**Kick-off: battery vacuum glass lifter, 800 kg**

Glazing contractors and plant hire firms want a vacuum lifter that hangs from a hoist, grips a pane or curtain-wall unit, and lets two fitters turn and tilt it into its opening. We plan 200 a year. Hire firms will pay about €7,000, so factory cost must stay under €3,500.

**Load**
- Rated load is 800 kg. The largest panes are 3.2 by 4.0 m.
- The smallest are 1.1 m square and weigh up to 120 kg.
- EN 13155 applies. If one vacuum circuit is lost, the rest must still hold twice the load, flat and upright.
- With the power off, the pane stays held for 5 minutes, and an alarm sounds. No single action may drop it.

**Handling**
- Panes arrive flat and are set upright. They also turn through a full circle, and hold at every 45° for gables.
- Where a fitter has to push, 200 N is the limit.
- Grip and release must work at the lifter and from a distance.

**Fit**
- It hangs from a 1 t chain hoist. The hook is 20 mm thick and its seat is 26 mm across.
- The lifter weighs no more than 150 kg.
- Slab edges limit headroom: no more than 800 mm from hook seat to glass.
- Stripped without tools, the main unit must stand in a goods hoist cage of 1.1 by 1.4 m.

**Duty**
- Outdoor building sites, rain, 0 to 40 °C.
- 40 lifts in an 8-hour shift on one charge.
- Each lifter ships with one spare of whatever grips the glass.

We are a steel fabricator. Welding capacity is good, but machining hours are short, and the tooling budget covers one production mould.

The designer's answer:

## What the pane asks for

The pane weighs 800 × 9.81 = 7.85 kN. With a lifter of 150 kg at most, the hook carries 950 kg, or about 9.3 kN; the hoist takes 1 t.

Upright is harder on the grip than flat, because friction then holds the pane. I take 0.8 for rubber on clean, dry glass, and let the pumps restart at -65 kPa. On a plumb pane, the surviving circuit must then pull 2 × 7.85 / 0.8 = 19.6 kN. About halfway through the tilt the pane also pulls away from the pads, and that takes 1.28 times as much: 25.1 kN, or 0.387 m² of sealed area.

## How many pads, and on what frame

A 300 mm pad seals inside its 3 mm lip, on 294 mm, and pulls 4.41 kN at -65 kPa.

| Pads, in two circuits | One circuit, pane plumb | One circuit, halfway through the tilt | Result |
|---|---|---|---|
| 8 | 1.8 times the load | 1.4 times | misses the factor of 2 |
| 10 | 2.2 times | 1.8 times | misses it as the pane tilts |
| **12** | **2.7 times** | **2.1 times** | chosen, for about 19 kg more than ten with their arms, and two more pads to pay for |

A ladder frame under these pads needs a spine about 1.8 m long, too long for the hoist cage. An X-frame strips down. Four arms leave a 340 mm square centre frame, each with a fixed inner pad 440 mm out. Eight plug-in extensions add pads at 860 and 1,280 mm.

The circuits alternate along every arm, and opposite arms match, so either circuit alone pulls on centre. The four inner pads alone also give each circuit two opposite ones. Ten pads can't balance that way: two feed hoses would have to be swapped for a small pane, and a forgotten swap would leave one circuit a single pad.

## Arms that plug together

Each pad carries 654 N. Where an arm leaves the frame, 215 mm out, the moment is 654 × (225 + 645 + 1,065) = 1.27 kN m. In 50 × 50 × 4 tube that gives 129 MPa, against 355 for S355. With one circuit lost, two arms carry 1,308 × (225 + 1,065) = 1.69 kN m, or 172 MPa. Twice the load makes that 343 MPa, too near 355 to pass: the arm roots and their welds must be worked out, also part-tilted, and plates welded on outside if they yield, as a thicker wall would leave the spigots no room.

Extensions slide about 180 mm over a 40 mm square spigot, and a 12 mm clevis pin with an R-clip locks them. An arm's first joint carries 654 × (365 + 785) = 0.75 kN m. Solid bar sees 71 MPa there and a 4 mm tube would see 130; with one circuit lost, 97 and 177. I use bar at these four joints, which also take an upright pane's sideways load, and tube at the other four.

The inner pads hang 4 mm lower, so that the outer ones take up play and sag and share the load.

## Tilting 800 kg without a motor

The pane hangs below the eye, so tilting costs effort only where it brings the pane's centre nearer the eye.

| Tilt | Eye to glass, flat and upright | Result |
|---|---|---|
| Plain hinge 180 mm above the glass | 726 and 575 mm | 7.85 kN × 0.151 m = 1.2 kJ by hand: too much |
| Same hinge with an electric drive | same | the drive and its controls strain the €3,500 |
| **Crossed four-bar** | **726 and 721 mm** | by hand |

Two long links (233 mm) cross one short link (140 mm) between mast and yoke. I estimate 250 N m at worst, or 156 N at the edge of a 3.2 m pane.

Upright, the long links pull with 2.3 times the hook load, or 10.6 kN each. The bent 12 mm links see about 110 MPa beside their latch hole.

The mast stands 95 mm ahead of centre, and its eye is cranked back over it. The worst moment comes near 70° of tilt: 9.3 kN × 195 mm = 1.8 kN m above the foot cheeks. With the direct pull, that is 110 MPa in 80 × 50 × 5 tube.

The hook seat limits the eye pin to under 26 mm. At 21.9 mm it sees 9.3 kN × 92 mm / 4 over 1,031 mm³, or 207 MPa, so it is 42CrMo4.

## Turning and holding

A 50 mm spindle runs in two 30210 taper roller bearings, back to back. Its head carries the lower bearing from below, and the lock nut on top of the yoke carries the spindle and the pane. Upright, the pane pulls 101 mm below the yoke: 0.79 kN m, or 65 MPa in the spindle.

Bought cam-action plungers with 16 mm pins hold both movements.

| Movement | Worked from | Pin load | Rating |
|---|---|---|---|
| Rotation, eight holes on a 95 mm radius | pane set 25 mm off centre: 200 N m / 95 mm | 2.1 kN | 8 kN |
| Tilt, a hole at each end | flat pane with a hand at its edge | 5 kN (design load) | 8 kN |

The levers stay open once turned, so a fitter can walk to the pane's edge before moving it.

## Vacuum that fails safe

Each circuit has its own pump, check valve, tank of about 0.58 L, filter and release valve. The release valves latch, so a dead battery leaves the pane gripped. Release takes two actions: one button tells the controller, and a separate Enable contact alone feeds the vent coils. A 9 V battery keeps the alarm alive.

Pumps, valves, battery and controls all sit on the turning frame, so no slip ring or rotary union is needed. Two 6 mm hoses lead to each arm. Self-sealing couplers at the joints keep a circuit tight when extensions are off. The cable to the control box runs in clips under the frame.

With both pumps on, the battery gives 9 A. Allowing a minute a lift, 40 lifts take 6 Ah. Standby over 8 hours adds about 1.2 Ah, so I choose a 12 V, 12 Ah block. At 9 A and 0 °C it gives less than its 12 Ah, so a cold shift must be tested; if it falls short, the block and its box must grow.

## How the pieces are made

Machining hours are short, so plates are laser-cut and tubes sawn. The one mould goes to the pad seal, at 2,600 a year with spares. As many pad plates must still be turned; those hours must be counted, or the work bought in.

| Pieces | Material | Process |
|---|---|---|
| Arms, frame, mast, spigots | S355 | sawn, drilled, welded |
| Hub plate, quadrants, links, cheeks | S355 | laser-cut; pivots reamed |
| Yoke block | S355 | milled; bored after welding |
| Handrail | S355 tube | bent in one plane |
| Hub | C45 | turned from hollow bar |
| Spindle and pivot pins | 42CrMo4 | turned; tilt and link pins ground |
| Pad plate | 6061-T6 | turned, drilled |
| Pad seal; mat | NBR | moulded; die-cut |
| Pad bracket | S355, zinc-plated | laser-cut, folded |
| Boxes and lids | DC01, 1.5 mm | laser-cut; boxes folded and welded |
| Tanks | S235 | sawn tube, welded |
| Manifolds | 6061-T6 | milled |
| Lid gaskets | foam | die-cut |

Bearings, lined bushes, plungers, pumps, valves, couplers, battery, radio set and pendant are bought.

## Building and servicing it

1. Weld and coat the steelwork, then bolt hub and index plate to the frame.
2. Fit the spindle and bearings, shim them, and clamp the yoke with one lock nut.
3. Pin the links and mast, and fit both plungers.
4. Fit the battery and pump boxes. Test the valve box on the bench, then screw it on from below.
5. Fit the control box, wire up, and close the lids.
6. Hang the inner pads on their shoulder bolts, then plug in the extensions and hang theirs.
7. Test leakage, alarms and each circuit alone, then proof-load flat and upright.

A seal pulls out of its groove by hand. One bolt and the hoses free a pad.

## Check against the brief

| Target | Verdict |
|---|---|
| 800 kg, factor 2 on one circuit | Missed upright, as friction 0.8 isn't proven. With it, one circuit of the twelve pads gives 3.4 flat, 2.7 on a plumb pane, 2.3 as it hangs, 13° off plumb, and 2.1 about halfway through the tilt. The rating is 600 kg on dry glass and 260 kg on wet, until pull tests show more; the type test must confirm both. The arm roots must still be worked out at twice the load |
| Flat to upright | Missed: the linkage turns 90°, but a free pane hangs 13° off plumb. A hand winch must draw its foot in; will the buyer accept one at the opening? |
| Full circle, hold every 45° | Met: eight index holes 45° apart, and 2.1 kN on a pin rated at 8 kN |
| Push up to 200 N | 156 N estimated on a 3.2 m pane, without dampers; to be tested. Turning one set 25 mm off centre takes 200 N m / 1.6 m = 125 N, before drag. An 800 kg unit less than 2.5 m across the tilt needs more than 200 N, so both fitters must push. Missed at the opening: pushing an 800 kg, 3.2 m pane plumb takes 7.85 kN × 160 mm / 2.3 m = 550 N at its foot |
| 1.1 m square panes, 120 kg | Met on dry glass: four pads span 0.92 m, two opposite ones on each circuit, and are rated at 200 kg. Missed on wet glass, where they are rated at 87 kg until pull tests show more |
| Hook seat to glass, 800 mm | Met: 715 mm, from the pin's underside |
| Hook 20 mm thick, 26 mm seat | Met: 21.9 mm pin, 80 mm gap |
| Lifter up to 150 kg | 129 to 145 kg estimated, which may leave only 5 kg for the dampers, any plates on the arms and a larger battery; to be weighed |
| Cage 1.1 × 1.4 m | Met: 0.99 m square over the spigots |
| 40 lifts a charge; 5 minutes without power; remote range; rain and temperature | To be tested |
| Alarm; no single action drops the pane | Met in the circuit; to be tested |
| Grip and release at the lifter and from a distance | Drawn, with a pendant and a radio handset; to be tested |
| One spare pad | Met: 13 pads for 12 places |
| Factory cost €3,500 | Not costed; that must be done before release, with dampers and winch. Hand tilting, laser-cut plate and a single mould serve it |

The lean is the price of headroom. The eye must stand 160 mm off the glass for the arms to turn past it, and even using all 800 mm of headroom would leave more than 11°. The leaning pane also pulls away from the pads, which costs grip. Halfway through the tilt, one circuit of ten pads would hold only 1.8 times the load, and of twelve at -60 kPa 1.9 times. So the lifter has twelve, and its pumps restart at -65 kPa: 1.94 × 65 / 60 = 2.1.

Friction is the other weak spot. At 0.5, one circuit holds only 1.5 times the load at the worst tilt. That is the factor of 2 on 600 kg, which is the rating on dry glass until pull tests show more; 800 kg at 0.5 would take a third more pad area. Handbooks give wet surfaces only 0.2 to 0.3. At 0.2 the twelve pads carry 260 kg with the factor of 2, and four pads a third of that, 87 kg; these are the ratings on wet glass until it, too, is pull-tested. If 0.2 proves true, 800 kg in the rain would take three times the pad area, and a 120 kg pane on four pads 1.4 times; or will the buyer have every pane dried first? The load chart gives eight pads two thirds of the full ratings, 400 kg on dry glass and 170 kg on wet, and four pads 200 kg on dry. Let go unlatched, a pane settles about 12° from flat. Tilt and rotation both need dampers that slow a loose 800 kg pane to a creep; their size must be worked out. Tilting a 3.2 m pane back at that speed then takes up to 2 × 156 = 312 N, so both fitters must push, or one more slowly.

The model that follows has neither the dampers nor the winch yet. I hold back its release for the arm roots, the pull tests, the dampers and the winch, on which the buyer must answer first.

design.py (build123d, millimetres) builds the pieces and their assembly, and ends with product, the parts list, where each made piece names the folder of its shop programs. Its other words: bodies: what moves as one, the first standing still; joins: how the copies of a body hold; joints: a tree, each at 0 in the pose drawn; stops: copies that meet at the end of a range; loops: pins that close a linkage; springs: their two ends; cables: drawn only; order: each copy with the way it comes from, and how far; show: about six seconds of the product at work; stands: false if it is held, hung or bolted down; beside: lies by the product; bends: pressed aside as the other moves; carries: the load of its use; yearly: how many are made in a year; spec: the ratings, loads, sizes and flows of such a product; drives: what moves each axis; tools: tool points with their payload. Part 1 of 4:

FILE: design.py
"""Battery vacuum glass lifter, 800 kg: X-frame with twelve pads, turned and tilted by hand."""

import math

from build123d import *


UP = (Align.CENTER, Align.CENTER, Align.MIN)
DOWN = (Align.CENTER, Align.CENTER, Align.MAX)
PLATE = 10  # structural plate
SHEET = 1.5  # boxes, lids and straps
SHEET_R = 1.5  # their inside bend radius
G14, G14_PITCH = 13.157, 1.337  # pipe thread G1/4, ISO 228
G18, G18_PITCH = 9.73, 0.907  # pipe thread G1/8, ISO 228
CLEAR = {3: 3.4, 4: 4.5, 5: 5.5, 6: 6.6, 8: 9}  # clearance holes, ISO 273

# Arms and frame
ARM, ARM_WALL, ARM_R = 50, 4, 6
ARM_Z = 80
ARM_UNDER, ARM_TOP = ARM_Z - ARM / 2, ARM_Z + ARM / 2
ARMS = {45: 3, 135: 3, 225: 3, 315: 3}  # direction of each arm, and its pads
FIRST_PAD, PAD_PITCH = 440, 420
OVERHANG = 55  # from a pad's bolt to the end of its tube
PIN_IN = 18  # from an extension's inner end to its lock pin
PIN_HOLE = 12.2
SPARE_HOLE, SPARE_BACK = 8, 145
PEG_HOLE = 8  # for the spring seat
SEAM = 3  # the spigot's fillet weld lies in it
STUB_ROOT = 140
STUB_LENGTH = FIRST_PAD + OVERHANG - STUB_ROOT
EXTENSION_LENGTH = PAD_PITCH - SEAM
DROP = 4  # the inner pads hang this much lower, so the outer ones take up the arms' play and sag and share the load
SPIGOT, SPIGOT_WALL, SPIGOT_R, ROOT_SPIGOT_R = 40, 4, 6, 2.5  # stock tube; solid bar at an arm's first joint
SPIGOT_IN, SPIGOT_OUT, SPIGOT_LEAD = 115, 180, 15  # welded into one tube, and pinned in the next; its tip is slanted to lead in
PLUG_WELD, PLUG_WELD_BACK = 16, 95  # a hole in the tube's floor, through which the spigot's inner end is welded
SPIGOT_RISE = (ARM - SPIGOT) / 2 - ARM_WALL  # it bears on the roofs of both; their seams lie in the floors, 2 below it
SPIGOT_HOLES = [(SEAM + PIN_IN, -SPIGOT_RISE, 13), (-OVERHANG, -SPIGOT_RISE - DROP / 2, 17)]  # x, z and size: lock pin and pad bolt
FRAME = 170  # half the centre frame's width
FRAME_MID = FRAME - ARM / 2
FRAME_TUBE = 2 * (FRAME_MID - ARM / math.sqrt(2))
BAR_LENGTH, BAR_WIDTH, BAR_THICK = 160, 25, 8  # carries a box
BAR_ROOT, BAR_HOLES, BAR_CLIPS = 125, (67, 145), (8, 38)  # screws for the box, and for a hose clip and a cable clip
RAIL, RAIL_WALL, RAIL_BEND, RAIL_Z, RAIL_CAP = 25, 2, 50, 185, 3
RAIL_OUT, RAIL_FLAT, RAIL_MOUTH = 392, 170, 187  # half widths: over all, of a side, of the opening
POST, POST_WALL, POST_R, COPE, COPE_R = 30, 2.5, 4, 7, RAIL / 2 + 0.05
POST_AT = (RAIL_OUT + RAIL_FLAT) / math.sqrt(2)
POST_HEIGHT = RAIL_Z - RAIL / 2 + COPE - ARM_TOP

# Pads; heights are over the glass
PAD_D, PAD_PLATE_D, PAD_CORE_D = 300, 244, 200
PAD_UNDER, PAD_TOP = 8, 27
RIM_UNDER, RIM_TOP = 12, 25
GROOVE_D, GROOVE_UNDER, GROOVE_TOP = 234, 16, 21  # holds the seal
TONGUE_D, TONGUE_SQUEEZE = 236.6, 0.35  # the seal's tongue is squeezed 12% between the groove's sides
BEAD_D, BEAD_TOP, SKIRT_TOP, LIP = 266, 28, 18, 3
MAT_D, MAT_THICK, MAT_SLOT = 188, 3, 18
PORT_Y = 70
BRACKET_THICK, BRACKET_R, BRACKET_INSIDE, BRACKET_LENGTH = 5, 5, 52, 80
CHEEK_R, CHEEK_KNEE = 16, 12
BRACKET_SCREWS, BRACKET_TAP = [(x, y) for x in (-27, 27) for y in (-7.5, 7.5)], 13  # M6, under the arm
BOLT_D, BOLT_LENGTH, SLOT_WIDTH, WASHER_12 = 12, 65, 12.4, 2.5
FLOAT, ROCK = 10, 5  # travel and swing of a pad
SEAT_FLANGE, SEAT_THICK, SEAT_BOSS, SEAT_BOSS_HIGH, PEG_HIGH = 22, 2, 16.5, 5, 3.5
SPRING_HOLE = 22
PAD_SPRING = dict(wire=2, outer=21, active_coils=3.5, free_length=33, fitted_length=ARM_UNDER - SEAT_THICK - PAD_TOP)
SPARE_PAD = (-63, 1416)

# Hub, all inside the frame
BEARING_BORE, BEARING_OD, BEARING_T, BEARING_B, BEARING_C = 50, 90, 21.75, 20, 17  # 30210, ISO 355
HUB_SEAT, SPINDLE_D, SPINDLE_SHANK = BEARING_OD - 0.03, BEARING_BORE + 0.01, BEARING_BORE - 0.02  # N7; k5 for the lower cone, g6 for the upper, which lifts off for shimming
HUB_D, HUB_UNDER, HUB_TOP = 120, 28, 98
HUB_LAND_D, HUB_LAND_UNDER, HUB_LAND_TOP = 80, 58, 66
FLANGE_D, FLANGE_THICK = 170, 12
HUB_PLATE_Z, HUB_PLATE_CORNER, HUB_HOLE = 78, 132, 120.3
HUB_SCREW_R, HUB_SCREWS, HUB_SINK = 74, 8, 18
CAP_THICK, CAP_SCREW_R, CAP_SCREWS, CAP_TAP = 3, 52.5, 4, 10
INDEX_D, INDEX_R, INDEX_HOLE, INDEX_SINK, INDEX_STEPS = 226, 95, 16.5, 18, 8
HUB_SCREW_PLACES, CAP_SCREW_PLACES, INDEX_PLACES = ([(at.position.X, at.position.Y) for at in PolarLocations(*ring)]
                                                    for ring in ((HUB_SCREW_R, HUB_SCREWS, 180 / HUB_SCREWS), (CAP_SCREW_R, CAP_SCREWS), (INDEX_R, INDEX_STEPS)))
INDEX_Z = HUB_PLATE_Z + PLATE
SEAL_BORE = 70  # lip seal 70 x 90 x 10, DIN 3760
YOKE_Z, YOKE_THICK = 101, 30
YOKE_TOP = YOKE_Z + YOKE_THICK
SPINDLE_HEAD_D, SPINDLE_HEAD = 62, 7
SPINDLE_Z = HUB_LAND_UNDER - BEARING_T  # the head's shoulder
SPINDLE_SEAT, SPINDLE_LENGTH = 92, 112
SPINDLE_THREAD, SPINDLE_PITCH, SPINDLE_RELIEF = 45, 1.5, (42.6, 3)
SPANNER_HOLE, SPANNER_R, SPANNER_DEEP = 6, 17, 8
SPACER_D, SLIP = 58, 0.05
BEARING_SHIM = (62, 1)  # DIN 988; a pack of 1.0 to 1.8 is picked for the bearings as measured, for a preload of 0 to 0.05
SPACER_LENGTH = HUB_LAND_TOP - HUB_LAND_UNDER + 2 * (BEARING_T - BEARING_B) - BEARING_SHIM[1]
SEAL_RING_LENGTH = YOKE_Z - HUB_LAND_TOP - BEARING_T
LOCK_NUT_D, LOCK_NUT_HIGH = 65, 15
SET_SCREW = 20

# Mast
MAST_W, MAST_D, MAST_WALL, MAST_R = 80, 50, 5, 8
MAST_Y, MAST_FOOT, MAST_TOP = -95, 178, 673
MAST_FRONT, MAST_BACK = MAST_Y - MAST_D / 2, MAST_Y + MAST_D / 2
MAST_CAP = 3
EYE_Z, EYE_R, EYE_THICK, EYE_FOOT, EYE_KNEE = 726, 28, 12, 577, 655
EYE_PIN, EYE_HOLE, EYE_HEAD_D, EYE_HEAD, EYE_PLAY = 21.9, 22.4, 30, 3, 1.5
EYE_SPAN = MAST_W + 2 * EYE_THICK
CLIP_GROOVE_D, CLIP_GROOVE, CLIP_LAND = 21, 1.3, 2.5  # circlip 22, DIN 471
EYE_PIN_LENGTH = EYE_SPAN + EYE_PLAY + CLIP_GROOVE + CLIP_LAND
HANDSET, HANDSET_Z = (66, 40, 150), 490
MAGNET = (25, 4)  # two each hold the handset and the pendant
HOOK_X = -10

# Tilt linkage; places are (y, z). Two long links cross a short one, so that the pane's centre of gravity stays level within 11 mm as it tilts.
# 800 kg asks 250 N m at most, or 160 N at the pane's edge; let go, it settles 12 degrees from flat. Under that load, 65 N on its lever draws the latch.
TILT = 90  # with the pane upright, the handrail turns past the mast with 32 mm for fingers
LONG_MAST, LONG_YOKE = (MAST_Y, 290), (72, 128)  # the long links' pins
SHORT_MAST, SHORT_YOKE = (MAST_FRONT, 130), (12, 177)  # the short link's pins
BOSS_R, FOOT_KNEE, FOOT_TOP = 22, 200, 315  # the foot cheeks' outline
LINK_THICK, LINK_WIDTH, FOOT_LINK_WIDTH, LINK_FILLET = 12, 50, 24, 20
BUSH_BORE, BUSH_D, BUSH_FLANGE_D, BUSH_FLANGE, BUSH_SINK, MAST_HOLE = 20, 23, 30, 1.5, 25, 24  # PTFE-lined flanged bush, ISO 3547
TILT_PIN, LINK_HOLE, LINK_SLIP = BUSH_BORE - 0.03, 16, 0.025  # f7; the links sit on its stepped ends
TILT_THREAD, TILT_END, TILT_RELIEF, TILT_SEAT = 12, 21, (9.4, 3), LINK_THICK - 1  # the nuts clamp the links to its shoulders
TILT_SHIM, TILT_PLAY = (28, 2), 0.2  # DIN 988; packs of 0 to 3.5 take up what tube and plates stray
CHEEK_X = MAST_W / 2 + PLATE  # the outer faces of foot cheeks and quadrants
LINK_X = CHEEK_X + BUSH_FLANGE + TILT_SHIM[1] + TILT_PLAY  # the long links' inner faces
SLEEVE_D, SLEEVE_HOLE, SLEEVE_LENGTH = 30, 30.3, MAST_W - 2 * BUSH_FLANGE - 1.5
SPRING_PIN, SPRING_PIN_AT = 6, 22
YOKE_LENGTH = 90  # the block is as wide as the mast
QUADRANT_R, QUADRANT_FOOT, QUADRANT_PAST, QUADRANT_NOSE = 132, 106, 10, (-100, 150, 132)  # past each latch hole in degrees; the nose's front, top and underside
LATCH_R, LATCH_LEAD = 114, 23  # the tilt latch sits in the left link's knee; the knee keeps the links 25 from the boxes
LATCH_BORES = (INDEX_HOLE, 18)  # flat and upright; upright, the coat on the stop and the load hold the pin short of the hole's centre
LATCH_THREAD, LATCH_PITCH, LATCH_PIN, LATCH_STROKE, LATCH_TURN = 24, 2, 15.95, 12, 180  # cam-action plungers, for the tilt and the rotation
LATCH_BODY, LATCH_CAP, LATCH_LEVER, LATCH_NUT, LATCH_GAP = 56, 30, 60, (36, 12), 2.5
LEVER_RISE = 25  # of the tilt latch's lever, shut, with the pane upright
LUG_W = 40

# Boxes: width, length, height with the lid; the middle of the floor
SIDE_BOX, REAR_BOX, CONTROL_BOX = (120, 210, 116), (250, 165, 120), (240, 225, 72)
BOX_GAP, CONTROL_Z = 1, 68
SIDE_X = FRAME + BOX_GAP + SIDE_BOX[0] / 2
REAR_Y = FRAME + BOX_GAP + REAR_BOX[1] / 2
CONTROL_Y = -FRAME - BOX_GAP - CONTROL_BOX[1] / 2
SIDE_BARS, END_BARS = 92, 62  # half the distance between a box's two bars
SIDE_TABS, END_TABS = (0,), (-98, 98)  # where the lid screws are
LID_R = 1.5
TAB_WIDTH, TAB_REACH, TAB_HOLE, TAB_RELIEF = 26, 20, 11.5, 2
GASKET, GASKET_GAP, GASKET_WIDTH = 3, 2, 8  # closed-cell foam under each lid, free and squeezed
CLINCH_HOLES, STANDOFF_HOLE, STANDOFF_HIGH = {4: 5.4, 6: 8.7}, 4.2, 8
GLAND_HOLE, GROMMET_HOLE, LAMP_HOLE, TOGGLE_HOLE, ELBOW_HOLE = 16.2, 12, 22.3, 12.2, 21
BLOCK, BLOCK_POLES, BLOCK_SCREWS = (52, 16, 16), 10, 16  # terminal block
P_CLIP_WIDTH, P_CLIP_BAND, P_CLIP_LEGS, P_CLIP_REACH = 10, 1.2, 2.6, 8  # from the line's side to the screw
HOSE_D, TRUNK_D, WASHER_4 = 6, 8, 0.8
HOSE_PAIR, HOSE_SEATED = 2 * HOSE_D, 16  # a clip takes two hoses; a push-in fitting takes so much of one

# In the battery box; places are from the middle of its floor
BATTERY = (98, 151, 95)  # 12 V 12 Ah block
FOAM, BATTERY_PAD = 4, 3  # the pad under it, free and squeezed
BUFFER, BUFFER_Z, FOAM_R = (120, 25, 10), 22, 5  # foam, on each side of it
POLE_X, POLE_Y, POLE, BOOT_WALL = 19, -62, (6.3, 8, 6), 2
STRAP_WIDTH, STRAP_FOOT = 20, 101
BREAKER_AT, SOCKET_AT, SOCKET = (19, 85), (15, 53), (38, 20, 20)
LEAD_AT, BATTERY_BLOCK_Z = (6, 85), 30
BATTERY_VENT_AT = (-30, 85)

# In the pump box
PUMP_X, PUMP_FEET, PUMP_PORT = 27.5, [(x, y) for x in (-17, 17) for y in (-35, 55)], (82, 79)
PUMP_GLAND_AT, PUMP_BLOCK_Y, PUMP_VENT_AT = (-24, 83), -72, (0, 45)

# In the valve box
TANK_D, TANK_WALL, TANK_LENGTH, TANK_CAP, TANK_X = 76, 2, 142, 3, 83
TANK_PORT, BOSS_D, BOSS_HIGH, BOSS_OUT, BOSS_HOLE = 46, 22, 12, 5.5, 22.2
TANK_FOOT, TANK_SCREWS = (30, 56), 18
TANK_Z = SHEET + PLATE + TANK_D / 2
BOSS_Z = TANK_Z + TANK_D / 2 + BOSS_OUT
MANIFOLD, MANIFOLD_X = (30, 130, 32), 24
GALLERY, GALLERY_Z, GALLERY_PAST, PORT_TAP, PLUG_TAP, M4_TAP = 6, 16, 3, 11, 9, 9
OUTLETS, VALVE_Y, VALVE_PORTS, VALVE_PORT = (-44, -12), 8, 6, 4
VALVE_SCREWS, VALVE_FLANGE, MANIFOLD_SCREWS = [(-9, -17), (9, 17)], 10, (8, 33)
ELBOW_HIGH, ELBOW_REACH, ELBOW_BARREL, OUTLET_TURN = 14.5, 21, 6.4, 20
HOSE_Z = BOSS_Z + ELBOW_HIGH
SUCTION_Y, VALVE_GLAND_AT, VALVE_BLOCK_Z = (-TANK_PORT, 2), (-8, 97), 95
VENT_AT = (-42, 88)

# On and in the control box
METER_AT, METER = (-25, 63), (74, 34, 18)
GAUGE_AT, GAUGE = (72, 66), (31, 31, 25)
LAMP_X, LAMP_Y = 62, 5
PENDANT_AT, PENDANT_TURN, PENDANT = (-98, 25), -8, (44, 130, 22)
RELEASE_AT, GRIP_AT = (-5, 36), (-5, 8)
PENDANT_MAGNETS = [(0, -35), (0, 35)]
RECEIVER, RECEIVER_Z, RECEIVER_SCREWS, RECEIVER_LEAD = (142, 38, 60), 26, 55, 14
GAUGE_HOSE_Z = CONTROL_BOX[2] - GAUGE[2] - ELBOW_HIGH
TRUNK_AT, COUPLER_Y, PUMP_CABLE_AT, PENDANT_CABLE_AT = (15, 18), -32, (43, 50), (-62, 40)
BOARD, BOARD_AT, BOARD_HOLES = (130, 70, 1.6), (-18, -72), [(x, y) for x in (-60, 60) for y in (-30, 30)]
BOARD_PLUGS = dict(pumps=(-40, 8), battery=(-15, 24), valves=(8, 29), lamps=(30, 29), switch=(47, 29),
                   pendant=(-44, -29), receiver=(22, -29), meters=(42, -29), reserve=(59, 0))
PLUG_PEG, PLUG_PEGS = 3, [(-8, -3.2), (8, -3.2)]  # of the pumps' Mega-Fit header
RESERVE, RESERVE_AT = (56, 32, 32), (82, -72)  # a 9 V alarm battery, 17.5 thick, lies in it above the screws' bosses


def half_section(*points):
    """A closed (radius, height) outline, to be revolved about Z."""
    with BuildSketch(Plane.XZ) as section:
        Polygon(*points, align=None)
    return section.sketch


def hollow_section(plane, width, height, wall, radius):
    with BuildSketch(plane) as section:
        RectangleRounded(width, height, radius)
        RectangleRounded(width - 2 * wall, height - 2 * wall, radius - wall, mode=Mode.SUBTRACT)
    return section.sketch


def folded_section(plane, points, thickness, radius):
    """A strip of sheet along a centre line with square bends."""
    with BuildSketch(plane) as section:
        with BuildLine():
            FilletPolyline(*points, radius=radius + thickness / 2)
            offset(amount=thickness / 2, side=Side.BOTH, kind=Kind.INTERSECTION)
        make_face()
        for end, before in ((points[0], points[1]), (points[-1], points[-2])):
            way = (Vector(end) - Vector(before)).normalized()
            with Locations(Vector(end) + way * thickness):
                Rectangle(2 * thickness, 2 * thickness, mode=Mode.SUBTRACT)
    return section.sketch


def hexagon(flats, z=0):
    with BuildSketch(Plane.XY.offset(z)) as section:
        RegularPolygon(flats / 2, 6, major_radius=False)
    return section.sketch


def facing(origin, way):
    """The place whose Z points that way."""
    return Location(Plane(origin, z_dir=way))


def tangent_point(point, centre, radius, side):
    """Where a line from the point touches the circle."""
    away = Vector(point) - Vector(centre)
    touch = Vector(centre) + away.normalized().rotate(Axis.Z, side * math.degrees(math.acos(radius / away.length))) * radius
    return touch.X, touch.Y


def polar(centre, radius, angle):
    return centre[0] + radius * math.cos(math.radians(angle)), centre[1] + radius * math.sin(math.radians(angle))


def heading(start, end):
    return math.degrees(math.atan2(end[1] - start[1], end[0] - start[0]))


# ---------------------------------------------------------------- frame and arms

def make_frame_tube():
    with BuildPart() as tube:
        extrude(hollow_section(Plane.YZ, ARM, ARM, ARM_WALL, ARM_R), amount=FRAME_TUBE / 2 + ARM, both=True)
        for side in (-1, 1):
            split(bisect_by=Plane((side * FRAME_TUBE / 2, 0, 0), z_dir=(-side, 1, 0)))
    return tube.part


STUB_HOLES = [(-OVERHANG, -DROP, PIN_HOLE), (-SPARE_BACK, 0, SPARE_HOLE)]
EXTENSION_HOLES = [(-OVERHANG, 0, PIN_HOLE), (-SPARE_BACK, 0, SPARE_HOLE), (PIN_IN - EXTENSION_LENGTH, 0, PIN_HOLE)]


def cross_holes(holes):
    with BuildSketch(Plane.XZ) as circles:
        for x, z, d in holes:
            with Locations((x, z)):
                Circle(d / 2)
    return circles.sketch


def arm_tube(length, holes):
    """It ends at x = 0, and carries one pad."""
    with BuildPart() as tube:
        extrude(hollow_section(Plane.YZ, ARM, ARM, ARM_WALL, ARM_R), amount=-length)
        extrude(cross_holes(holes), amount=ARM, both=True, mode=Mode.SUBTRACT)
        with Locations((-OVERHANG, 0)):
            Cylinder(PEG_HOLE / 2, ARM, align=DOWN, mode=Mode.SUBTRACT)
        with Locations((-PLUG_WELD_BACK, 0)):
            Cylinder(PLUG_WELD / 2, ARM, align=DOWN, mode=Mode.SUBTRACT)
    return tube.part


def make_arm_stub():
    return arm_tube(STUB_LENGTH, STUB_HOLES)


def make_extension_tube():
    return arm_tube(EXTENSION_LENGTH, EXTENSION_HOLES)


def spigot(section):
    with BuildPart() as bar:
        extrude(section, amount=SPIGOT_IN + SPIGOT_OUT + SPIGOT)
        split(bisect_by=Plane((SPIGOT_OUT, 0, 0), z_dir=(-1, 0, math.tan(math.radians(SPIGOT_LEAD)))))
        extrude(cross_holes(SPIGOT_HOLES), amount=SPIGOT, both=True, mode=Mode.SUBTRACT)
    return bar.part


def make_spigot():
    return spigot(hollow_section(Plane.YZ.offset(-SPIGOT_IN), SPIGOT, SPIGOT, SPIGOT_WALL, SPIGOT_R))


def make_root_spigot():
    with BuildSketch(Plane.YZ.offset(-SPIGOT_IN)) as section:
        RectangleRounded(SPIGOT, SPIGOT, ROOT_SPIGOT_R)
    return spigot(section.sketch)


def make_hub_plate():
    with BuildPart() as plate:
        with BuildSketch():
            Rectangle(2 * (FRAME - ARM), 2 * (FRAME - ARM))
            Rectangle(2 * HUB_PLATE_CORNER, 2 * HUB_PLATE_CORNER, rotation=45, mode=Mode.INTERSECT)
            Circle(HUB_HOLE / 2, mode=Mode.SUBTRACT)
        extrude(amount=PLATE)
        with Locations(*HUB_SCREW_PLACES):
            Hole(CLEAR[8] / 2)
    return plate.part


def box_bar(screw_hole, clips):
    with BuildPart() as bar:
        Box(BAR_LENGTH, BAR_WIDTH, BAR_THICK, align=(Align.MIN, Align.CENTER, Align.MIN))
        fillet(bar.edges().filter_by(Axis.Z).group_by(Axis.X)[-1], 6)
        for d, places in ((screw_hole, BAR_HOLES), (4, clips)):
            for x in places:
                with Locations((x, 0)):
                    Hole(d / 2)
    return bar.part


def make_box_bar():
    return box_bar(6, BAR_CLIPS)


def make_rear_bar():  # the valve box is screwed on from below, as a tested unit
    return box_bar(CLEAR[6], ())


def make_rail_post():
    with BuildPart() as post:
        extrude(hollow_section(Plane.XY, POST, POST, POST_WALL, POST_R), amount=POST_HEIGHT)
        with Locations((0, 0, RAIL_Z - ARM_TOP)):
            Cylinder(COPE_R, 2 * POST, rotation=(90, 0, 0), mode=Mode.SUBTRACT)
    return post.part


RAIL_HALF = [(RAIL_MOUTH, RAIL_MOUTH - RAIL_OUT - RAIL_FLAT), (RAIL_OUT, -RAIL_FLAT), (RAIL_OUT, RAIL_FLAT), (RAIL_FLAT, RAIL_OUT)]
RAIL_CORNERS = RAIL_HALF + [(-x, y) for x, y in reversed(RAIL_HALF)]


def make_handrail():
    with BuildPart() as rail:
        with BuildLine() as path:
            FilletPolyline(*RAIL_CORNERS, radius=RAIL_BEND)
        with BuildSketch(Plane(RAIL_CORNERS[0], z_dir=(1, 1, 0))):
            Circle(RAIL / 2)
            Circle(RAIL / 2 - RAIL_WALL, mode=Mode.SUBTRACT)
        sweep(path=path.wire())
    return rail.part


def make_rail_cap():
    with BuildPart() as cap:
        Cylinder((RAIL - RAIL_WALL) / 2, RAIL_CAP, align=UP)
    return cap.part


# ---------------------------------------------------------------- pads

def make_pad_plate():
    core, rim, groove, step = PAD_CORE_D / 2, PAD_PLATE_D / 2, GROOVE_D / 2, PAD_TOP - RIM_TOP
    with BuildPart() as plate:
        revolve(half_section((0, PAD_UNDER), (core, PAD_UNDER), (core + RIM_UNDER - PAD_UNDER, RIM_UNDER), (rim - 1, RIM_UNDER), (rim, RIM_UNDER + 1),
                             (rim, GROOVE_UNDER), (groove, GROOVE_UNDER), (groove, GROOVE_TOP), (rim, GROOVE_TOP), (rim, RIM_TOP - 0.5),
                             (rim - 0.5, RIM_TOP), (core + step, RIM_TOP), (core, PAD_TOP), (0, PAD_TOP)), Axis.Z)
        with Locations((0, PORT_Y, PAD_TOP)):
            Hole(G14 / 2)
        with Locations(*[(*at, PAD_TOP) for at in BRACKET_SCREWS]):
            Hole(6 / 2, BRACKET_TAP)
    return plate.part


TONGUE_UNDER, TONGUE_TOP = GROOVE_UNDER - TONGUE_SQUEEZE, GROOVE_TOP + TONGUE_SQUEEZE
SEAL_INSIDE = [(PAD_PLATE_D / 2, BEAD_TOP - 2), (PAD_PLATE_D / 2, TONGUE_TOP), (TONGUE_D / 2, TONGUE_TOP), (TONGUE_D / 2, TONGUE_UNDER),
               (PAD_PLATE_D / 2, TONGUE_UNDER), (PAD_PLATE_D / 2, RIM_UNDER), (BEAD_D / 2 - 3, RIM_UNDER - 1), (PAD_D / 2 - LIP, 0), (PAD_D / 2, 0)]


def make_pad_seal():
    inner, bead, lip = PAD_PLATE_D / 2, BEAD_D / 2, PAD_D / 2
    with BuildPart() as seal:
        with BuildSketch(Plane.XZ):
            with BuildLine():
                Polyline(*SEAL_INSIDE, (lip, LIP))
                ThreePointArc((lip, LIP), ((lip + bead) / 2 + 1, (LIP + SKIRT_TOP) / 2 + 1.5), (bead, SKIRT_TOP))
                Line((bead, SKIRT_TOP), (bead, BEAD_TOP - 5))
                RadiusArc((bead, BEAD_TOP - 5), (bead - 5, BEAD_TOP), -5)
                Line((bead - 5, BEAD_TOP), (inner + 2, BEAD_TOP))
                RadiusArc((inner + 2, BEAD_TOP), SEAL_INSIDE[0], -2)
            make_face()
        revolve(axis=Axis.Z)
    return seal.part


def make_pad_mat():  # takes the shear of an upright pane
    with BuildPart() as mat:
        with BuildSketch():
            Circle(MAT_D / 2)
            SlotCenterPoint((0, MAT_D / 2), (0, PORT_Y), MAT_SLOT, mode=Mode.SUBTRACT)
        extrude(amount=MAT_THICK)
    return mat.part


def make_pad_bracket():
    bolt, leg, half = ARM_Z - PAD_TOP, (BRACKET_INSIDE + BRACKET_THICK) / 2, BRACKET_LENGTH / 2
    play = (SLOT_WIDTH - BOLT_D) / 2
    with BuildPart() as bracket:
        strip = [(-leg, bolt + 2 * CHEEK_R), (-leg, BRACKET_THICK / 2), (leg, BRACKET_THICK / 2), (leg, bolt + 2 * CHEEK_R)]
        extrude(folded_section(Plane.YZ, strip, BRACKET_THICK, BRACKET_R), amount=half, both=True)
        with BuildSketch(Plane.XZ):
            x, z = tangent_point((half, CHEEK_KNEE), (0, bolt), CHEEK_R, 1)
            Polygon((-half, 0), (half, 0), (half, CHEEK_KNEE), (x, z), (-x, z), (-half, CHEEK_KNEE), align=None)
            with Locations((0, bolt)):
                Circle(CHEEK_R)
            SlotCenterPoint((0, bolt - FLOAT / 2), (0, bolt - play), SLOT_WIDTH, mode=Mode.SUBTRACT)
        extrude(amount=BRACKET_INSIDE, both=True, mode=Mode.INTERSECT)
        with BuildSketch():
            Circle(SPRING_HOLE / 2)
            with Locations(*BRACKET_SCREWS):
                Circle(CLEAR[6] / 2)
        extrude(amount=BRACKET_THICK, mode=Mode.SUBTRACT)
    return bracket.part


def make_spring_seat():
    with BuildPart() as seat:
        Cylinder(PEG_HOLE / 2 - 0.1, PEG_HIGH, align=UP)
        Cylinder(SEAT_FLANGE / 2, SEAT_THICK, align=DOWN)
        Cylinder(SEAT_BOSS / 2, SEAT_THICK + SEAT_BOSS_HIGH, align=DOWN)
        chamfer(seat.edges().group_by(Axis.Z)[0] + seat.edges().group_by(Axis.Z)[-1], 0.5)
    return seat.part


def coil_spring(sizes):
    with BuildPart() as spring:
        Cylinder(sizes["outer"] / 2, sizes["fitted_length"], align=UP)
        Hole(sizes["outer"] / 2 - sizes["wire"])
    return spring.part


def make_pad_spring():
    return coil_spring(PAD_SPRING)


# ---------------------------------------------------------------- hub and yoke

def make_hub():
    outer, seat, land, flange, under = HUB_D / 2, HUB_SEAT / 2, HUB_LAND_D / 2, FLANGE_D / 2, HUB_PLATE_Z - FLANGE_THICK
    with BuildPart() as hub:
        revolve(half_section((seat + 1, HUB_UNDER), (outer - 1, HUB_UNDER), (outer, HUB_UNDER + 1), (outer, under), (flange - 1, under), (flange, under + 1),
                             (flange, HUB_PLATE_Z - 1), (flange - 1, HUB_PLATE_Z), (outer, HUB_PLATE_Z), (outer, HUB_TOP - 1), (outer - 1, HUB_TOP),
                             (seat + 1, HUB_TOP), (seat, HUB_TOP - 1), (seat, HUB_LAND_TOP), (land, HUB_LAND_TOP), (land, HUB_LAND_UNDER),
                             (seat, HUB_LAND_UNDER), (seat, HUB_UNDER + 1)), Axis.Z)
        with Locations(*HUB_SCREW_PLACES):
            Hole(8 / 2)
        with Locations((0, 0, HUB_UNDER)):
            with Locations(*CAP_SCREW_PLACES):
                Cylinder(5 / 2, CAP_TAP, align=UP, mode=Mode.SUBTRACT)
    return hub.part


def make_hub_cap():
    with BuildPart() as cap:
        Cylinder(HUB_D / 2, CAP_THICK, align=UP)
        with Locations(*CAP_SCREW_PLACES):
            Hole(CLEAR[5] / 2)
    return cap.part


def make_index_plate():
    with BuildPart() as plate:
        Cylinder(INDEX_D / 2, PLATE, align=UP)
        Hole(HUB_HOLE / 2)
        with Locations((0, 0, PLATE)):
            with Locations(*INDEX_PLACES):
                CounterSinkHole(INDEX_HOLE / 2, INDEX_SINK / 2, counter_sink_angle=90)
            with Locations(*HUB_SCREW_PLACES):
                CounterSinkHole(CLEAR[8] / 2, HUB_SINK / 2, counter_sink_angle=90)
    return plate.part


def threaded_end(shoulder, length, thread, relief, way=1):
    """The outline of a threaded stud with its relief, from the shoulder to the axis."""
    neck, wide = relief
    lead = (thread - neck) / 2
    steps = [(neck / 2, 0), (neck / 2, wide), (thread / 2, wide), (thread / 2, length - lead), (neck / 2, length), (0, length)]
    return [(r, shoulder + way * z) for r, z in steps]


def make_spindle():
    head, seat, shank = SPINDLE_HEAD_D / 2, SPINDLE_D / 2, SPINDLE_SHANK / 2
    with BuildPart() as spindle:
        revolve(half_section((0, -SPINDLE_HEAD), (head - 1, -SPINDLE_HEAD), (head, 1 - SPINDLE_HEAD), (head, 0), (seat, 0), (seat, BEARING_B), (shank, BEARING_B + 1),
                             (shank, SPINDLE_SEAT - 1), (shank - 1, SPINDLE_SEAT), *threaded_end(SPINDLE_SEAT, SPINDLE_LENGTH - SPINDLE_SEAT, SPINDLE_THREAD, SPINDLE_RELIEF)), Axis.Z)
        with Locations((-SPANNER_R, 0, -SPINDLE_HEAD), (SPANNER_R, 0, -SPINDLE_HEAD)):  # for a pin spanner
            Cylinder(SPANNER_HOLE / 2, SPANNER_DEEP, align=UP, mode=Mode.SUBTRACT)
    return spindle.part


def sleeve(outer, length):
    with BuildPart() as ring:
        Cylinder(outer / 2, length, align=UP)
        Hole((BEARING_BORE + SLIP) / 2)
        chamfer(ring.edges().filter_by(GeomType.CIRCLE), 0.5)
    return ring.part


def make_bearing_spacer():
    return sleeve(SPACER_D, SPACER_LENGTH)


def make_seal_ring():
    return sleeve(SEAL_BORE, SEAL_RING_LENGTH)


def make_yoke_block():
    with BuildPart() as block:
        Box(MAST_W, YOKE_LENGTH, YOKE_THICK, align=UP)
        Hole((BEARING_BORE + SLIP) / 2)
        chamfer(block.edges().filter_by(GeomType.CIRCLE).sort_by(Axis.Z)[0], 1)
        with Locations(facing((0, YOKE_LENGTH / 2, YOKE_THICK / 2), (0, 1, 0))):  # for the spindle's set screw
            Hole(8 / 2, YOKE_LENGTH / 2)
    return block.part


def make_latch_lug():
    """About the rotation latch; it is welded to the right quadrant."""
    with BuildPart() as lug:
        with BuildSketch():
            Rectangle(INDEX_R - CHEEK_X, LUG_W, align=(Align.MAX, Align.CENTER))
            Circle(LUG_W / 2)
            Circle(LATCH_THREAD / 2, mode=Mode.SUBTRACT)
        extrude(amount=LINK_THICK)
    return lug.part


# ---------------------------------------------------------------- tilt linkage

LONG_LINK, SHORT_LINK = math.dist(LONG_YOKE, LONG_MAST), math.dist(SHORT_YOKE, SHORT_MAST)


def link_angle(tilt):
    """The long links' direction on the yoke, with the frame tilted so far."""
    corner = polar(SHORT_YOKE, math.dist(SHORT_MAST, LONG_MAST), heading(SHORT_MAST, LONG_MAST) - tilt)
    span = math.dist(LONG_YOKE, corner)
    return heading(LONG_YOKE, corner) + math.degrees(math.acos((LONG_LINK ** 2 + span ** 2 - SHORT_LINK ** 2) / (2 * LONG_LINK * span)))


LINK_FLAT, LINK_UPRIGHT = link_angle(0), link_angle(TILT)
UPRIGHT = Pos(*polar(LONG_YOKE, LONG_LINK, LINK_UPRIGHT)) * Rot(0, 0, -TILT) * Pos(*LONG_MAST).inverse()  # the mast as the yoke then sees it
HEEL = [(MAST_BACK, MAST_FOOT), tangent_point((MAST_BACK, MAST_FOOT), SHORT_MAST, BOSS_R, -1)]  # this edge of the foot cheeks is the stop at both ends
KNEE = polar((0, 0), LATCH_R, LATCH_LEAD)
LATCH_HOLES = [polar(LONG_YOKE, LATCH_R, angle + LATCH_LEAD) for angle in (LINK_FLAT, LINK_UPRIGHT)]


def bush_seats(plate, places):
    """Reamed seats, with a lead-in on each face."""
    with BuildPart() as seated:
        add(plate)
        with Locations(*[facing((*at, z), (0, 0, way)) for at in places for z, way in ((0, -1), (PLATE, 1))]):
            CounterSinkHole(BUSH_D / 2, BUSH_SINK / 2, counter_sink_angle=90)
    return seated.part


def make_quadrant():
    """The latch rides on its face from hole to hole; its nose and a flat on its rim meet the foot cheek's heel."""
    front, top, under = QUADRANT_NOSE
    heel = Plane(HEEL[0], z_dir=polar((0, 0), 1, heading(*HEEL) + 90))
    with BuildPart() as quadrant:
        with BuildSketch() as outline:
            with BuildLine():
                rim = CenterArc(LONG_YOKE, QUADRANT_R, LINK_UPRIGHT + LATCH_LEAD - QUADRANT_PAST, LINK_FLAT - LINK_UPRIGHT + 2 * QUADRANT_PAST)
                Polyline(rim @ 1, (front, top), (front, under), (-YOKE_LENGTH / 2 - PLATE, QUADRANT_FOOT), (LONG_YOKE[0], QUADRANT_FOOT), tangent_point(rim @ 0, LONG_YOKE, BOSS_R, -1), rim @ 0)
            make_face()
            fillet(outline.vertices().sort_by(Axis.X)[-1], 8)
            with Locations(LONG_YOKE):
                Circle(BOSS_R)
            for at, bore in zip(LATCH_HOLES, LATCH_BORES):
                with Locations(at):
                    Circle(bore / 2, mode=Mode.SUBTRACT)
        extrude(amount=PLATE)
        for stop in (heel, Plane(UPRIGHT * heel.location)):
            split(bisect_by=stop)
    return bush_seats(quadrant.part, [LONG_YOKE, SHORT_YOKE])


def make_foot_cheek():
    knee = (MAST_FRONT, FOOT_KNEE)
    with BuildPart() as cheek:
        with BuildSketch():
            Polygon((MAST_BACK, FOOT_TOP), (MAST_FRONT, FOOT_TOP), knee, tangent_point(knee, SHORT_MAST, BOSS_R, 1), *reversed(HEEL), align=None)
            with Locations(SHORT_MAST):
                Circle(BOSS_R)
        extrude(amount=PLATE)
    return bush_seats(cheek.part, [LONG_MAST, SHORT_MAST])


def make_tilt_link():
    """From its pin in the yoke along X; the tilt latch screws into its knee."""
    ends = [(0, 0), (LONG_LINK, 0)]
    with BuildPart() as link:
        with BuildSketch() as outline:
            for end in ends:
                SlotCenterPoint((Vector(end) + Vector(KNEE)) / 2, end, LINK_WIDTH)
            fillet(outline.vertices().sort_by_distance((KNEE[0], KNEE[1] - LINK_WIDTH / 2, 0))[0], LINK_FILLET)
            with Locations(*ends):
                Circle(LINK_HOLE / 2, mode=Mode.SUBTRACT)
            with Locations(KNEE):
                Circle(LATCH_THREAD / 2, mode=Mode.SUBTRACT)
        extrude(amount=LINK_THICK)
    return link.part


def make_foot_link():
    """From its pin in the yoke along X; a sleeve is welded through each eye."""
    ends = [(0, 0), (SHORT_LINK, 0)]
    with BuildPart() as link:
        with BuildSketch() as outline:
            Rectangle(SHORT_LINK, FOOT_LINK_WIDTH, align=(Align.MIN, Align.CENTER))
            with Locations(*ends):
                Circle(BOSS_R)
            fillet(outline.vertices().filter_by(lambda v: abs(v.Y) > 1), LINK_FILLET)
            with Locations(*ends):
                Circle(SLEEVE_HOLE / 2, mode=Mode.SUBTRACT)
        extrude(amount=LINK_THICK)
    return link.part


def make_link_sleeve():
    with BuildPart() as tube:
        Cylinder(SLEEVE_D / 2, SLEEVE_LENGTH)
        Hole(BUSH_BORE / 2)
        with Locations(facing((0, 0, SPRING_PIN_AT), (0, 1, 0))):
            Hole(SPRING_PIN / 2)
    return tube.part


def make_link_pin():
    with BuildPart() as pin:
        Cylinder(TILT_PIN / 2, 2 * CHEEK_X)
        chamfer(pin.edges().filter_by(GeomType.CIRCLE), 1)
        with Locations(facing((0, 0, SPRING_PIN_AT), (0, 1, 0))):
            Hole(SPRING_PIN / 2)
    return pin.part


def make_tilt_pin():
    shank, seat, step = TILT_PIN / 2, (LINK_HOLE - LINK_SLIP) / 2, LINK_X + TILT_SEAT
    end = [(shank, LINK_X - 0.3), (shank - 0.3, LINK_X), (seat, LINK_X), (seat, step - 0.5), (seat - 0.5, step), *threaded_end(step, TILT_END, TILT_THREAD, TILT_RELIEF)]
    with BuildPart() as pin:
        revolve(half_section(*[(r, -z) for r, z in reversed(end)], *end), Axis.Z)
    return pin.part


# ---------------------------------------------------------------- mast

def make_mast_tube():
    with BuildPart() as tube:
        extrude(hollow_section(Plane.XY, MAST_W, MAST_D, MAST_WALL, MAST_R), amount=MAST_TOP - MAST_FOOT)
        with Locations(facing((0, 0, LONG_MAST[1] - MAST_FOOT), (1, 0, 0))):  # the long links' pin passes clear
            Hole(MAST_HOLE / 2)
    return tube.part


def make_mast_cap():
    with BuildPart() as cap:
        with BuildSketch():
            RectangleRounded(MAST_W - MAST_WALL, MAST_D - MAST_WALL, MAST_R - MAST_WALL / 2)
        extrude(amount=MAST_CAP)
    return cap.part


def make_eye_cheek():
    """About the eye pin; it cranks the eye back over the frame's centre."""
    foot, shoulder, knee = EYE_FOOT - EYE_Z, (MAST_FRONT, MAST_TOP + MAST_CAP - EYE_Z), (MAST_BACK, EYE_KNEE - EYE_Z)
    with BuildPart() as cheek:
        with BuildSketch() as outline:
            Polygon((MAST_FRONT, foot), (MAST_BACK, foot), knee, tangent_point(knee, (0, 0), EYE_R, 1), tangent_point(shoulder, (0, 0), EYE_R, -1), shoulder, align=None)
            fillet(outline.vertices().filter_by(lambda v: v.X < -EYE_R and v.Y > foot), 20)
            Circle(EYE_R)
            Circle(EYE_HOLE / 2, mode=Mode.SUBTRACT)
        extrude(amount=EYE_THICK)
    return cheek.part


def make_eye_pin():
    with BuildPart() as pin:
        Cylinder(EYE_HEAD_D / 2, EYE_HEAD, align=DOWN)
        Cylinder(EYE_PIN / 2, EYE_PIN_LENGTH, align=UP)
        chamfer(pin.edges().group_by(Axis.Z)[0] + pin.edges().group_by(Axis.Z)[-1], 0.8)
        with BuildSketch(Plane.XY.offset(EYE_SPAN + EYE_PLAY)):
            Circle(EYE_PIN)
            Circle(CLIP_GROOVE_D / 2, mode=Mode.SUBTRACT)
        extrude(amount=CLIP_GROOVE, mode=Mode.SUBTRACT)
    return pin.part


# ---------------------------------------------------------------- boxes

def on_wall(size, wall, along, z):
    """A place on the outside of a box's wall, Z outward."""
    x, y = {"left": (-1, 0), "right": (1, 0), "front": (0, -1), "back": (0, 1)}[wall]
    origin = (x * size[0] / 2, along, z) if x else (along, y * size[1] / 2, z)
    return Location(Plane(origin, x_dir=(-y, x, 0), z_dir=(x, y, 0)))


def lid_screws(size, tabs):
    return [(x, side * (size[1] / 2 - TAB_HOLE)) for side in (-1, 1) for x in tabs]


def tray(size, tabs, floor_holes, wall_holes):
    """A folded box; tabs on its front and back walls take the lid's screws."""
    # Its corners and all reliefs are welded shut and ground flush before coating; the beads aren't drawn
    x, y, top, mid, bend = size[0] / 2, size[1] / 2, size[2] - SHEET - GASKET_GAP, SHEET / 2, SHEET + SHEET_R
    with BuildPart() as box:
        for plane, across, along in ((Plane.XZ, x, y), (Plane.YZ, y, x)):
            extrude(folded_section(plane, [(mid - across, top), (mid - across, mid), (across - mid, mid), (across - mid, top)], SHEET, SHEET_R), amount=along - bend, both=True)
        with Locations((0, 0, bend + TAB_RELIEF)):  # the walls close the corners above the reliefs
            with GridLocations(2 * (x - mid), 0, 2, 1):
                Box(SHEET, 2 * y, top - bend - TAB_RELIEF, align=UP)
            with GridLocations(0, 2 * (y - mid), 1, 2):
                Box(2 * (x - SHEET - 0.2), SHEET, top - bend - TAB_RELIEF, align=UP)
        for side in (-1, 1):
            for at in tabs:
                with Locations((at, side * y, top)):
                    Box(TAB_WIDTH + 2 * TAB_RELIEF, 2 * bend, bend + TAB_RELIEF, align=DOWN, mode=Mode.SUBTRACT)
                strip = [(side * (y - mid), top - 4 * bend), (side * (y - mid), top - mid), (side * (y - TAB_REACH), top - mid)]
                extrude(folded_section(Plane.YZ.offset(at), strip, SHEET, SHEET_R), amount=TAB_WIDTH / 2, both=True)
        with Locations(*[(*at, top) for at in lid_screws(size, tabs)]):
            Hole(CLINCH_HOLES[4] / 2, SHEET)
        for d, places in floor_holes:
            with Locations(*[(*at, SHEET) for at in places]):
                Hole(d / 2, SHEET)
        for hole, wall, along, z in wall_holes:
            with Locations(on_wall(size, wall, along, z)):
                if isinstance(hole, tuple):
                    Box(hole[0] + 0.4, hole[1] + 0.4, SHEET, align=DOWN, mode=Mode.SUBTRACT)
                else:
                    Hole(hole / 2, SHEET)
    return box.part


def lid(size, tabs, holes=()):
    with BuildPart() as cover:
        with BuildSketch():
            RectangleRounded(size[0], size[1], LID_R)
            with Locations(*lid_screws(size, tabs)):
                Circle(CLEAR[4] / 2, mode=Mode.SUBTRACT)
            for hole, at in holes:
                with Locations(at):
                    if isinstance(hole, tuple):
                        Rectangle(hole[0] + 0.4, hole[1] + 0.4, mode=Mode.SUBTRACT)
                    else:
                        Circle(hole / 2, mode=Mode.SUBTRACT)
        extrude(amount=SHEET)
    return cover.part


def gasket_window(size):
    return size[0] - 2 * GASKET_WIDTH, size[1] - 2 * TAB_REACH


def gasket(size, tabs):
    with BuildPart() as foam:
        with BuildSketch():
            RectangleRounded(size[0], size[1], LID_R)
            RectangleRounded(*gasket_window(size), FOAM_R, mode=Mode.SUBTRACT)
            with Locations(*lid_screws(size, tabs)):
                Circle(CLEAR[4] / 2, mode=Mode.SUBTRACT)
        extrude(amount=GASKET)
    return foam.part


def shifted(places, by):
    return [(x + by[0], y + by[1]) for x, y in places]


BOTH = (-1, 1)
BATTERY_BOX_SCREWS = [(BAR_ROOT + hole - SIDE_X, side * SIDE_BARS) for hole in BAR_HOLES for side in BOTH]
PUMP_BOX_SCREWS = [(-x, y) for x, y in BATTERY_BOX_SCREWS]
VALVE_BOX_SCREWS = [(side * END_BARS, BAR_ROOT + hole - REAR_Y) for hole in BAR_HOLES for side in BOTH]
CONTROL_BOX_SCREWS = [(side * END_BARS, -FRAME - hole - CONTROL_Y) for hole in BAR_HOLES for side in BOTH]
PUMP_FLOOR = [at for side in BOTH for at in shifted(PUMP_FEET, (side * PUMP_X, 0))] + [(side * BLOCK_SCREWS, PUMP_BLOCK_Y) for side in BOTH]
VALVE_FLOOR = [(side * TANK_X, end * TANK_SCREWS) for side in BOTH for end in BOTH] + [(side * MANIFOLD_X, y) for side in BOTH for y in MANIFOLD_SCREWS]
CONTROL_FLOOR = [(RESERVE_AT[0] + side * BLOCK_SCREWS, RESERVE_AT[1]) for side in BOTH]
OUTLET_PLACES = [(side * MANIFOLD_X, y) for side in BOTH for y in OUTLETS]
TRUNK_HOLE_AT = (0, 14 - REAR_BOX[1] / 2)
LID_VENT_AT = (VENT_AT[0], 28 - REAR_BOX[1] / 2)
LAMP_PLACES = [(side * LAMP_X, LAMP_Y) for side in BOTH]
BATTERY_GLANDS = [("back", *LEAD_AT)]
PUMP_GLANDS = [("front", *PUMP_GLAND_AT)]
VALVE_GLANDS = [("right", *VALVE_GLAND_AT)]
CONTROL_GLANDS = [("right", *TRUNK_AT), ("left", *PUMP_CABLE_AT), ("left", *PENDANT_CABLE_AT)]
PUMP_GROMMETS = [("back", side * PUMP_X, SHEET + PUMP_PORT[1]) for side in BOTH]
VALVE_GROMMETS = [("left", y, HOSE_Z) for y in SUCTION_Y]
CONTROL_GROMMETS = [("right", GAUGE_AT[1], GAUGE_HOSE_Z)]
BATTERY_VENTS, PUMP_VENTS, VALVE_VENTS = [("back", *BATTERY_VENT_AT)], [("back", *PUMP_VENT_AT)], [("front", *VENT_AT)]
BATTERY_WALL_SCREWS = [("back", side * BLOCK_SCREWS, BATTERY_BLOCK_Z) for side in BOTH]
VALVE_WALL_SCREWS = [("front", side * BLOCK_SCREWS, VALVE_BLOCK_Z) for side in BOTH]
RECEIVER_WALL_SCREWS = [("front", side * RECEIVER_SCREWS, RECEIVER_Z + RECEIVER_LEAD) for side in BOTH]


def sized(d, places):
    return [(d, *place) for place in places]


def make_battery_box():
    return tray(SIDE_BOX, SIDE_TABS, [(CLEAR[6], BATTERY_BOX_SCREWS)],
                sized(GLAND_HOLE, BATTERY_GLANDS) + sized(GROMMET_HOLE, BATTERY_VENTS) + sized(CLEAR[4], BATTERY_WALL_SCREWS)
                + [(LAMP_HOLE, "front", *BREAKER_AT), (SOCKET, "front", *SOCKET_AT)])


def make_pump_box():
    return tray(SIDE_BOX, SIDE_TABS, [(CLEAR[6], PUMP_BOX_SCREWS), (CLEAR[4], PUMP_FLOOR)], sized(GLAND_HOLE, PUMP_GLANDS) + sized(GROMMET_HOLE, PUMP_GROMMETS + PUMP_VENTS))


def make_valve_box():
    return tray(REAR_BOX, END_TABS, [(CLINCH_HOLES[6], VALVE_BOX_SCREWS), (CLEAR[4], VALVE_FLOOR), (ELBOW_HOLE, OUTLET_PLACES), (GROMMET_HOLE, [TRUNK_HOLE_AT])],
                sized(GLAND_HOLE, VALVE_GLANDS) + sized(GROMMET_HOLE, VALVE_GROMMETS + VALVE_VENTS) + sized(CLEAR[4], VALVE_WALL_SCREWS))


def make_control_box():
    return tray(CONTROL_BOX, END_TABS, [(CLEAR[6], CONTROL_BOX_SCREWS), (CLEAR[4], CONTROL_FLOOR), (STANDOFF_HOLE, shifted(BOARD_HOLES, BOARD_AT))],
                sized(GLAND_HOLE, CONTROL_GLANDS + [("right", COUPLER_Y, GAUGE_HOSE_Z)]) + sized(CLEAR[4], RECEIVER_WALL_SCREWS)
                + sized(GROMMET_HOLE, CONTROL_GROMMETS + [("front", 0, RECEIVER_Z + RECEIVER_LEAD)]))


def make_side_lid():
    return lid(SIDE_BOX, SIDE_TABS)


def make_valve_lid():
    return lid(REAR_BOX, END_TABS, [(GROMMET_HOLE, LID_VENT_AT)])


def make_control_panel():
    return lid(CONTROL_BOX, END_TABS, [(METER, METER_AT), (GAUGE, GAUGE_AT), (TOGGLE_HOLE, (0, LAMP_Y)), *[(LAMP_HOLE, at) for at in LAMP_PLACES]])


def make_side_gasket():
    return gasket(SIDE_BOX, SIDE_TABS)


def make_valve_gasket():
    return gasket(REAR_BOX, END_TABS)


def make_panel_gasket():
    return gasket(CONTROL_BOX, END_TABS)


def make_battery_pad():
    with BuildPart() as pad:
        with BuildSketch():
            RectangleRounded(BATTERY[0], BATTERY[1], FOAM_R)
        extrude(amount=FOAM)
    return pad.part

def make_battery_buffer():
    with BuildPart() as buffer:
        with BuildSketch():
            RectangleRounded(BUFFER[0], BUFFER[1], FOAM_R)
        extrude(amount=BUFFER[2])
    return buffer.part


def make_battery_strap():
    mid = SHEET / 2
    leg, top = BATTERY[1] / 2 + 0.5 + mid, BATTERY_PAD + BATTERY[2] + mid
    with BuildPart() as strap:
        strip = [(-STRAP_FOOT, mid), (-leg, mid), (-leg, top), (leg, top), (leg, mid), (STRAP_FOOT, mid)]
        extrude(folded_section(Plane.YZ, strip, SHEET, SHEET_R), amount=STRAP_WIDTH / 2, both=True)
        with GridLocations(0, 2 * SIDE_BARS, 1, 2):
            Hole(CLEAR[6] / 2)
    return strap.part


# ---------------------------------------------------------------- tanks, manifolds and board

def make_tank_tube():
    with BuildPart() as tube:
        Cylinder(TANK_D / 2, TANK_LENGTH, rotation=(90, 0, 0))
        Cylinder(TANK_D / 2 - TANK_WALL, TANK_LENGTH, rotation=(90, 0, 0), mode=Mode.SUBTRACT)
        with GridLocations(0, 2 * TANK_PORT, 1, 2):
            Cylinder(BOSS_HOLE / 2, TANK_D, align=UP, mode=Mode.SUBTRACT)
    return tube.part


def make_tank_cap():
    with BuildPart() as cap:
        Cylinder((TANK_D - TANK_WALL) / 2, TANK_CAP, align=UP)
    return cap.part


def make_tank_boss():
    with BuildPart() as boss:
        Cylinder(BOSS_D / 2, BOSS_HIGH, align=DOWN)
        chamfer(boss.edges().filter_by(GeomType.CIRCLE), 0.5)
        Hole(G14 / 2)
    return boss.part


def make_tank_foot():
    with BuildPart() as foot:
        with BuildSketch():
            RectangleRounded(*TANK_FOOT, 3)
        extrude(amount=PLATE)
        with GridLocations(0, 2 * TANK_SCREWS, 1, 2):
            Hole(4 / 2)
    return foot.part


def make_manifold():
    """The pads' gallery runs in from the front and the tank's from the back; the valve joins them."""
    length, high = MANIFOLD[1], MANIFOLD[2]
    with BuildPart() as block:
        Box(*MANIFOLD, align=UP)
        for side in BOTH:
            port = VALVE_Y + side * VALVE_PORTS
            with Locations(facing((0, side * length / 2, GALLERY_Z), (0, side, 0))):
                Hole(GALLERY / 2, length / 2 - side * port + GALLERY_PAST)
                Hole(G18 / 2, PLUG_TAP)
            with Locations((0, port, high)):
                Hole(VALVE_PORT / 2, high - GALLERY_Z)
        with Locations((0, OUTLETS[0], high), (0, TANK_PORT, high)):
            Hole(G14 / 2, PORT_TAP)
            Hole(GALLERY / 2, high - GALLERY_Z)
        with Locations(*[(x, VALVE_Y + y, high) for x, y in VALVE_SCREWS]):
            Hole(4 / 2, M4_TAP)
        with Locations(*[facing((0, y, 0), (0, 0, -1)) for y in OUTLETS]):
            Hole(G14 / 2, PORT_TAP)
            Hole(GALLERY / 2, GALLERY_Z)
        with Locations(*[facing((0, y, 0), (0, 0, -1)) for y in MANIFOLD_SCREWS]):
            Hole(4 / 2, M4_TAP)
    return block.part


def make_control_board():
    with BuildPart() as board:
        Box(*BOARD, align=UP)
        with Locations(*BOARD_HOLES):
            Hole(3.2 / 2)
        with Locations(*shifted(PLUG_PEGS, BOARD_PLUGS["pumps"])):
            Hole(PLUG_PEG / 2)
    return board.part


# ---------------------------------------------------------------- bought fasteners and bearings

def make_cap_screw(d, length):  # ISO 4762
    head, key = {4: (7, 3), 6: (10, 5)}[d]
    with BuildPart() as screw:
        Cylinder(head / 2, d, align=UP)
        Cylinder(d / 2, length, align=DOWN)
        chamfer(screw.edges().group_by(Axis.Z)[0] + screw.edges().group_by(Axis.Z)[-1], d / 14)
        extrude(hexagon(key, d), amount=-0.55 * d, mode=Mode.SUBTRACT)
    return screw.part


def make_button_screw(d, length):  # ISO 7380
    head, key = {3: (5.7, 2), 4: (7.6, 2.5), 5: (9.5, 3), 6: (10.5, 4)}[d]
    high = 0.55 * d
    with BuildPart() as screw:
        Cylinder(head / 2, high, align=UP)
        fillet(screw.edges().sort_by(Axis.Z)[-1], 0.8 * high)
        Cylinder(d / 2, length, align=DOWN)
        extrude(hexagon(key, high), amount=-0.6 * high, mode=Mode.SUBTRACT)
    return screw.part


def make_hub_screw():  # ISO 10642 M8 x 30
    with BuildPart() as screw:
        revolve(half_section((0, 0), (8.96, 0), (4, -4.96), (4, -29.2), (3.2, -30), (0, -30)), Axis.Z)
        extrude(hexagon(5), amount=-3.5, mode=Mode.SUBTRACT)
    return screw.part


def make_pad_bolt():  # shoulder screw 12 x 65, ISO 7379
    with BuildPart() as screw:
        revolve(half_section((0, -16), (4.1, -16), (5, -15.1), (5, -3), (3.95, -3), (3.95, 0), (BOLT_D / 2, 0), (BOLT_D / 2, BOLT_LENGTH),
                             (9, BOLT_LENGTH), (9, BOLT_LENGTH + 7.3), (8.3, BOLT_LENGTH + 8), (0, BOLT_LENGTH + 8)), Axis.Z)
        extrude(hexagon(6, BOLT_LENGTH + 8), amount=-4.9, mode=Mode.SUBTRACT)
    return screw.part


def make_nylon_nut(d):  # ISO 7040
    flats, high = {10: (16, 8.4), 12: (18, 10.8)}[d]
    with BuildPart() as nut:
        extrude(hexagon(flats), amount=high)
        Cylinder(0.47 * flats, high + 0.3 * d, align=UP)
        fillet(nut.edges().sort_by(Axis.Z)[-1], 0.1 * d)
        Hole(d / 2)
    return nut.part


def make_ring(bore, outer, thick):
    with BuildPart() as ring:
        Cylinder(outer / 2, thick, align=UP)
        Hole(bore / 2)
    return ring.part


def make_panel_nut(d, flats, thick):
    with BuildPart() as nut:
        extrude(hexagon(flats, -SHEET), amount=-thick)
        Hole(d / 2)
    return nut.part


def make_clinch_nut(d):
    outer, high = {4: (7.9, 2), 6: (11, 4)}[d]
    with BuildPart() as nut:
        Cylinder(outer / 2, high, align=UP)
        Cylinder(CLINCH_HOLES[d] / 2, 0.9, align=DOWN)
        Hole(d / 2)
    return nut.part


def make_circlip():  # DIN 471, 22 x 1.2
    inner, lug, band, wide, gap = CLIP_GROOVE_D / 2, 4.2, 2.8, 4, 3.6
    across, top = (gap + wide) / 2, (Align.CENTER, Align.MAX)
    with BuildPart() as clip:
        with BuildSketch() as outline:
            with Locations((0, 0.2 * band)):
                Circle(inner + 0.8 * band)
            with Locations((-across, -0.6 * inner), (across, -0.6 * inner)):
                Rectangle(wide, inner + lug, align=top)
            Circle(inner + lug, mode=Mode.INTERSECT)
            Circle(inner, mode=Mode.SUBTRACT)
            Rectangle(gap, inner + 2 * lug, align=top, mode=Mode.SUBTRACT)
            fillet(outline.vertices(), 0.15 * band)
            down = math.sqrt((inner + lug - 2) ** 2 - across ** 2)
            with Locations((-across, -down), (across, -down)):
                Circle(1, mode=Mode.SUBTRACT)
        extrude(amount=1.2)
    return clip.part


def make_lock_nut():
    with BuildPart() as nut:
        Cylinder(LOCK_NUT_D / 2, LOCK_NUT_HIGH, align=UP)
        chamfer(nut.edges().sort_by(Axis.Z)[-1], 3)
        Hole(SPINDLE_THREAD / 2)
        with PolarLocations(LOCK_NUT_D / 2, 4):
            Box(5, 6, LOCK_NUT_HIGH, align=UP, mode=Mode.SUBTRACT)
    return nut.part
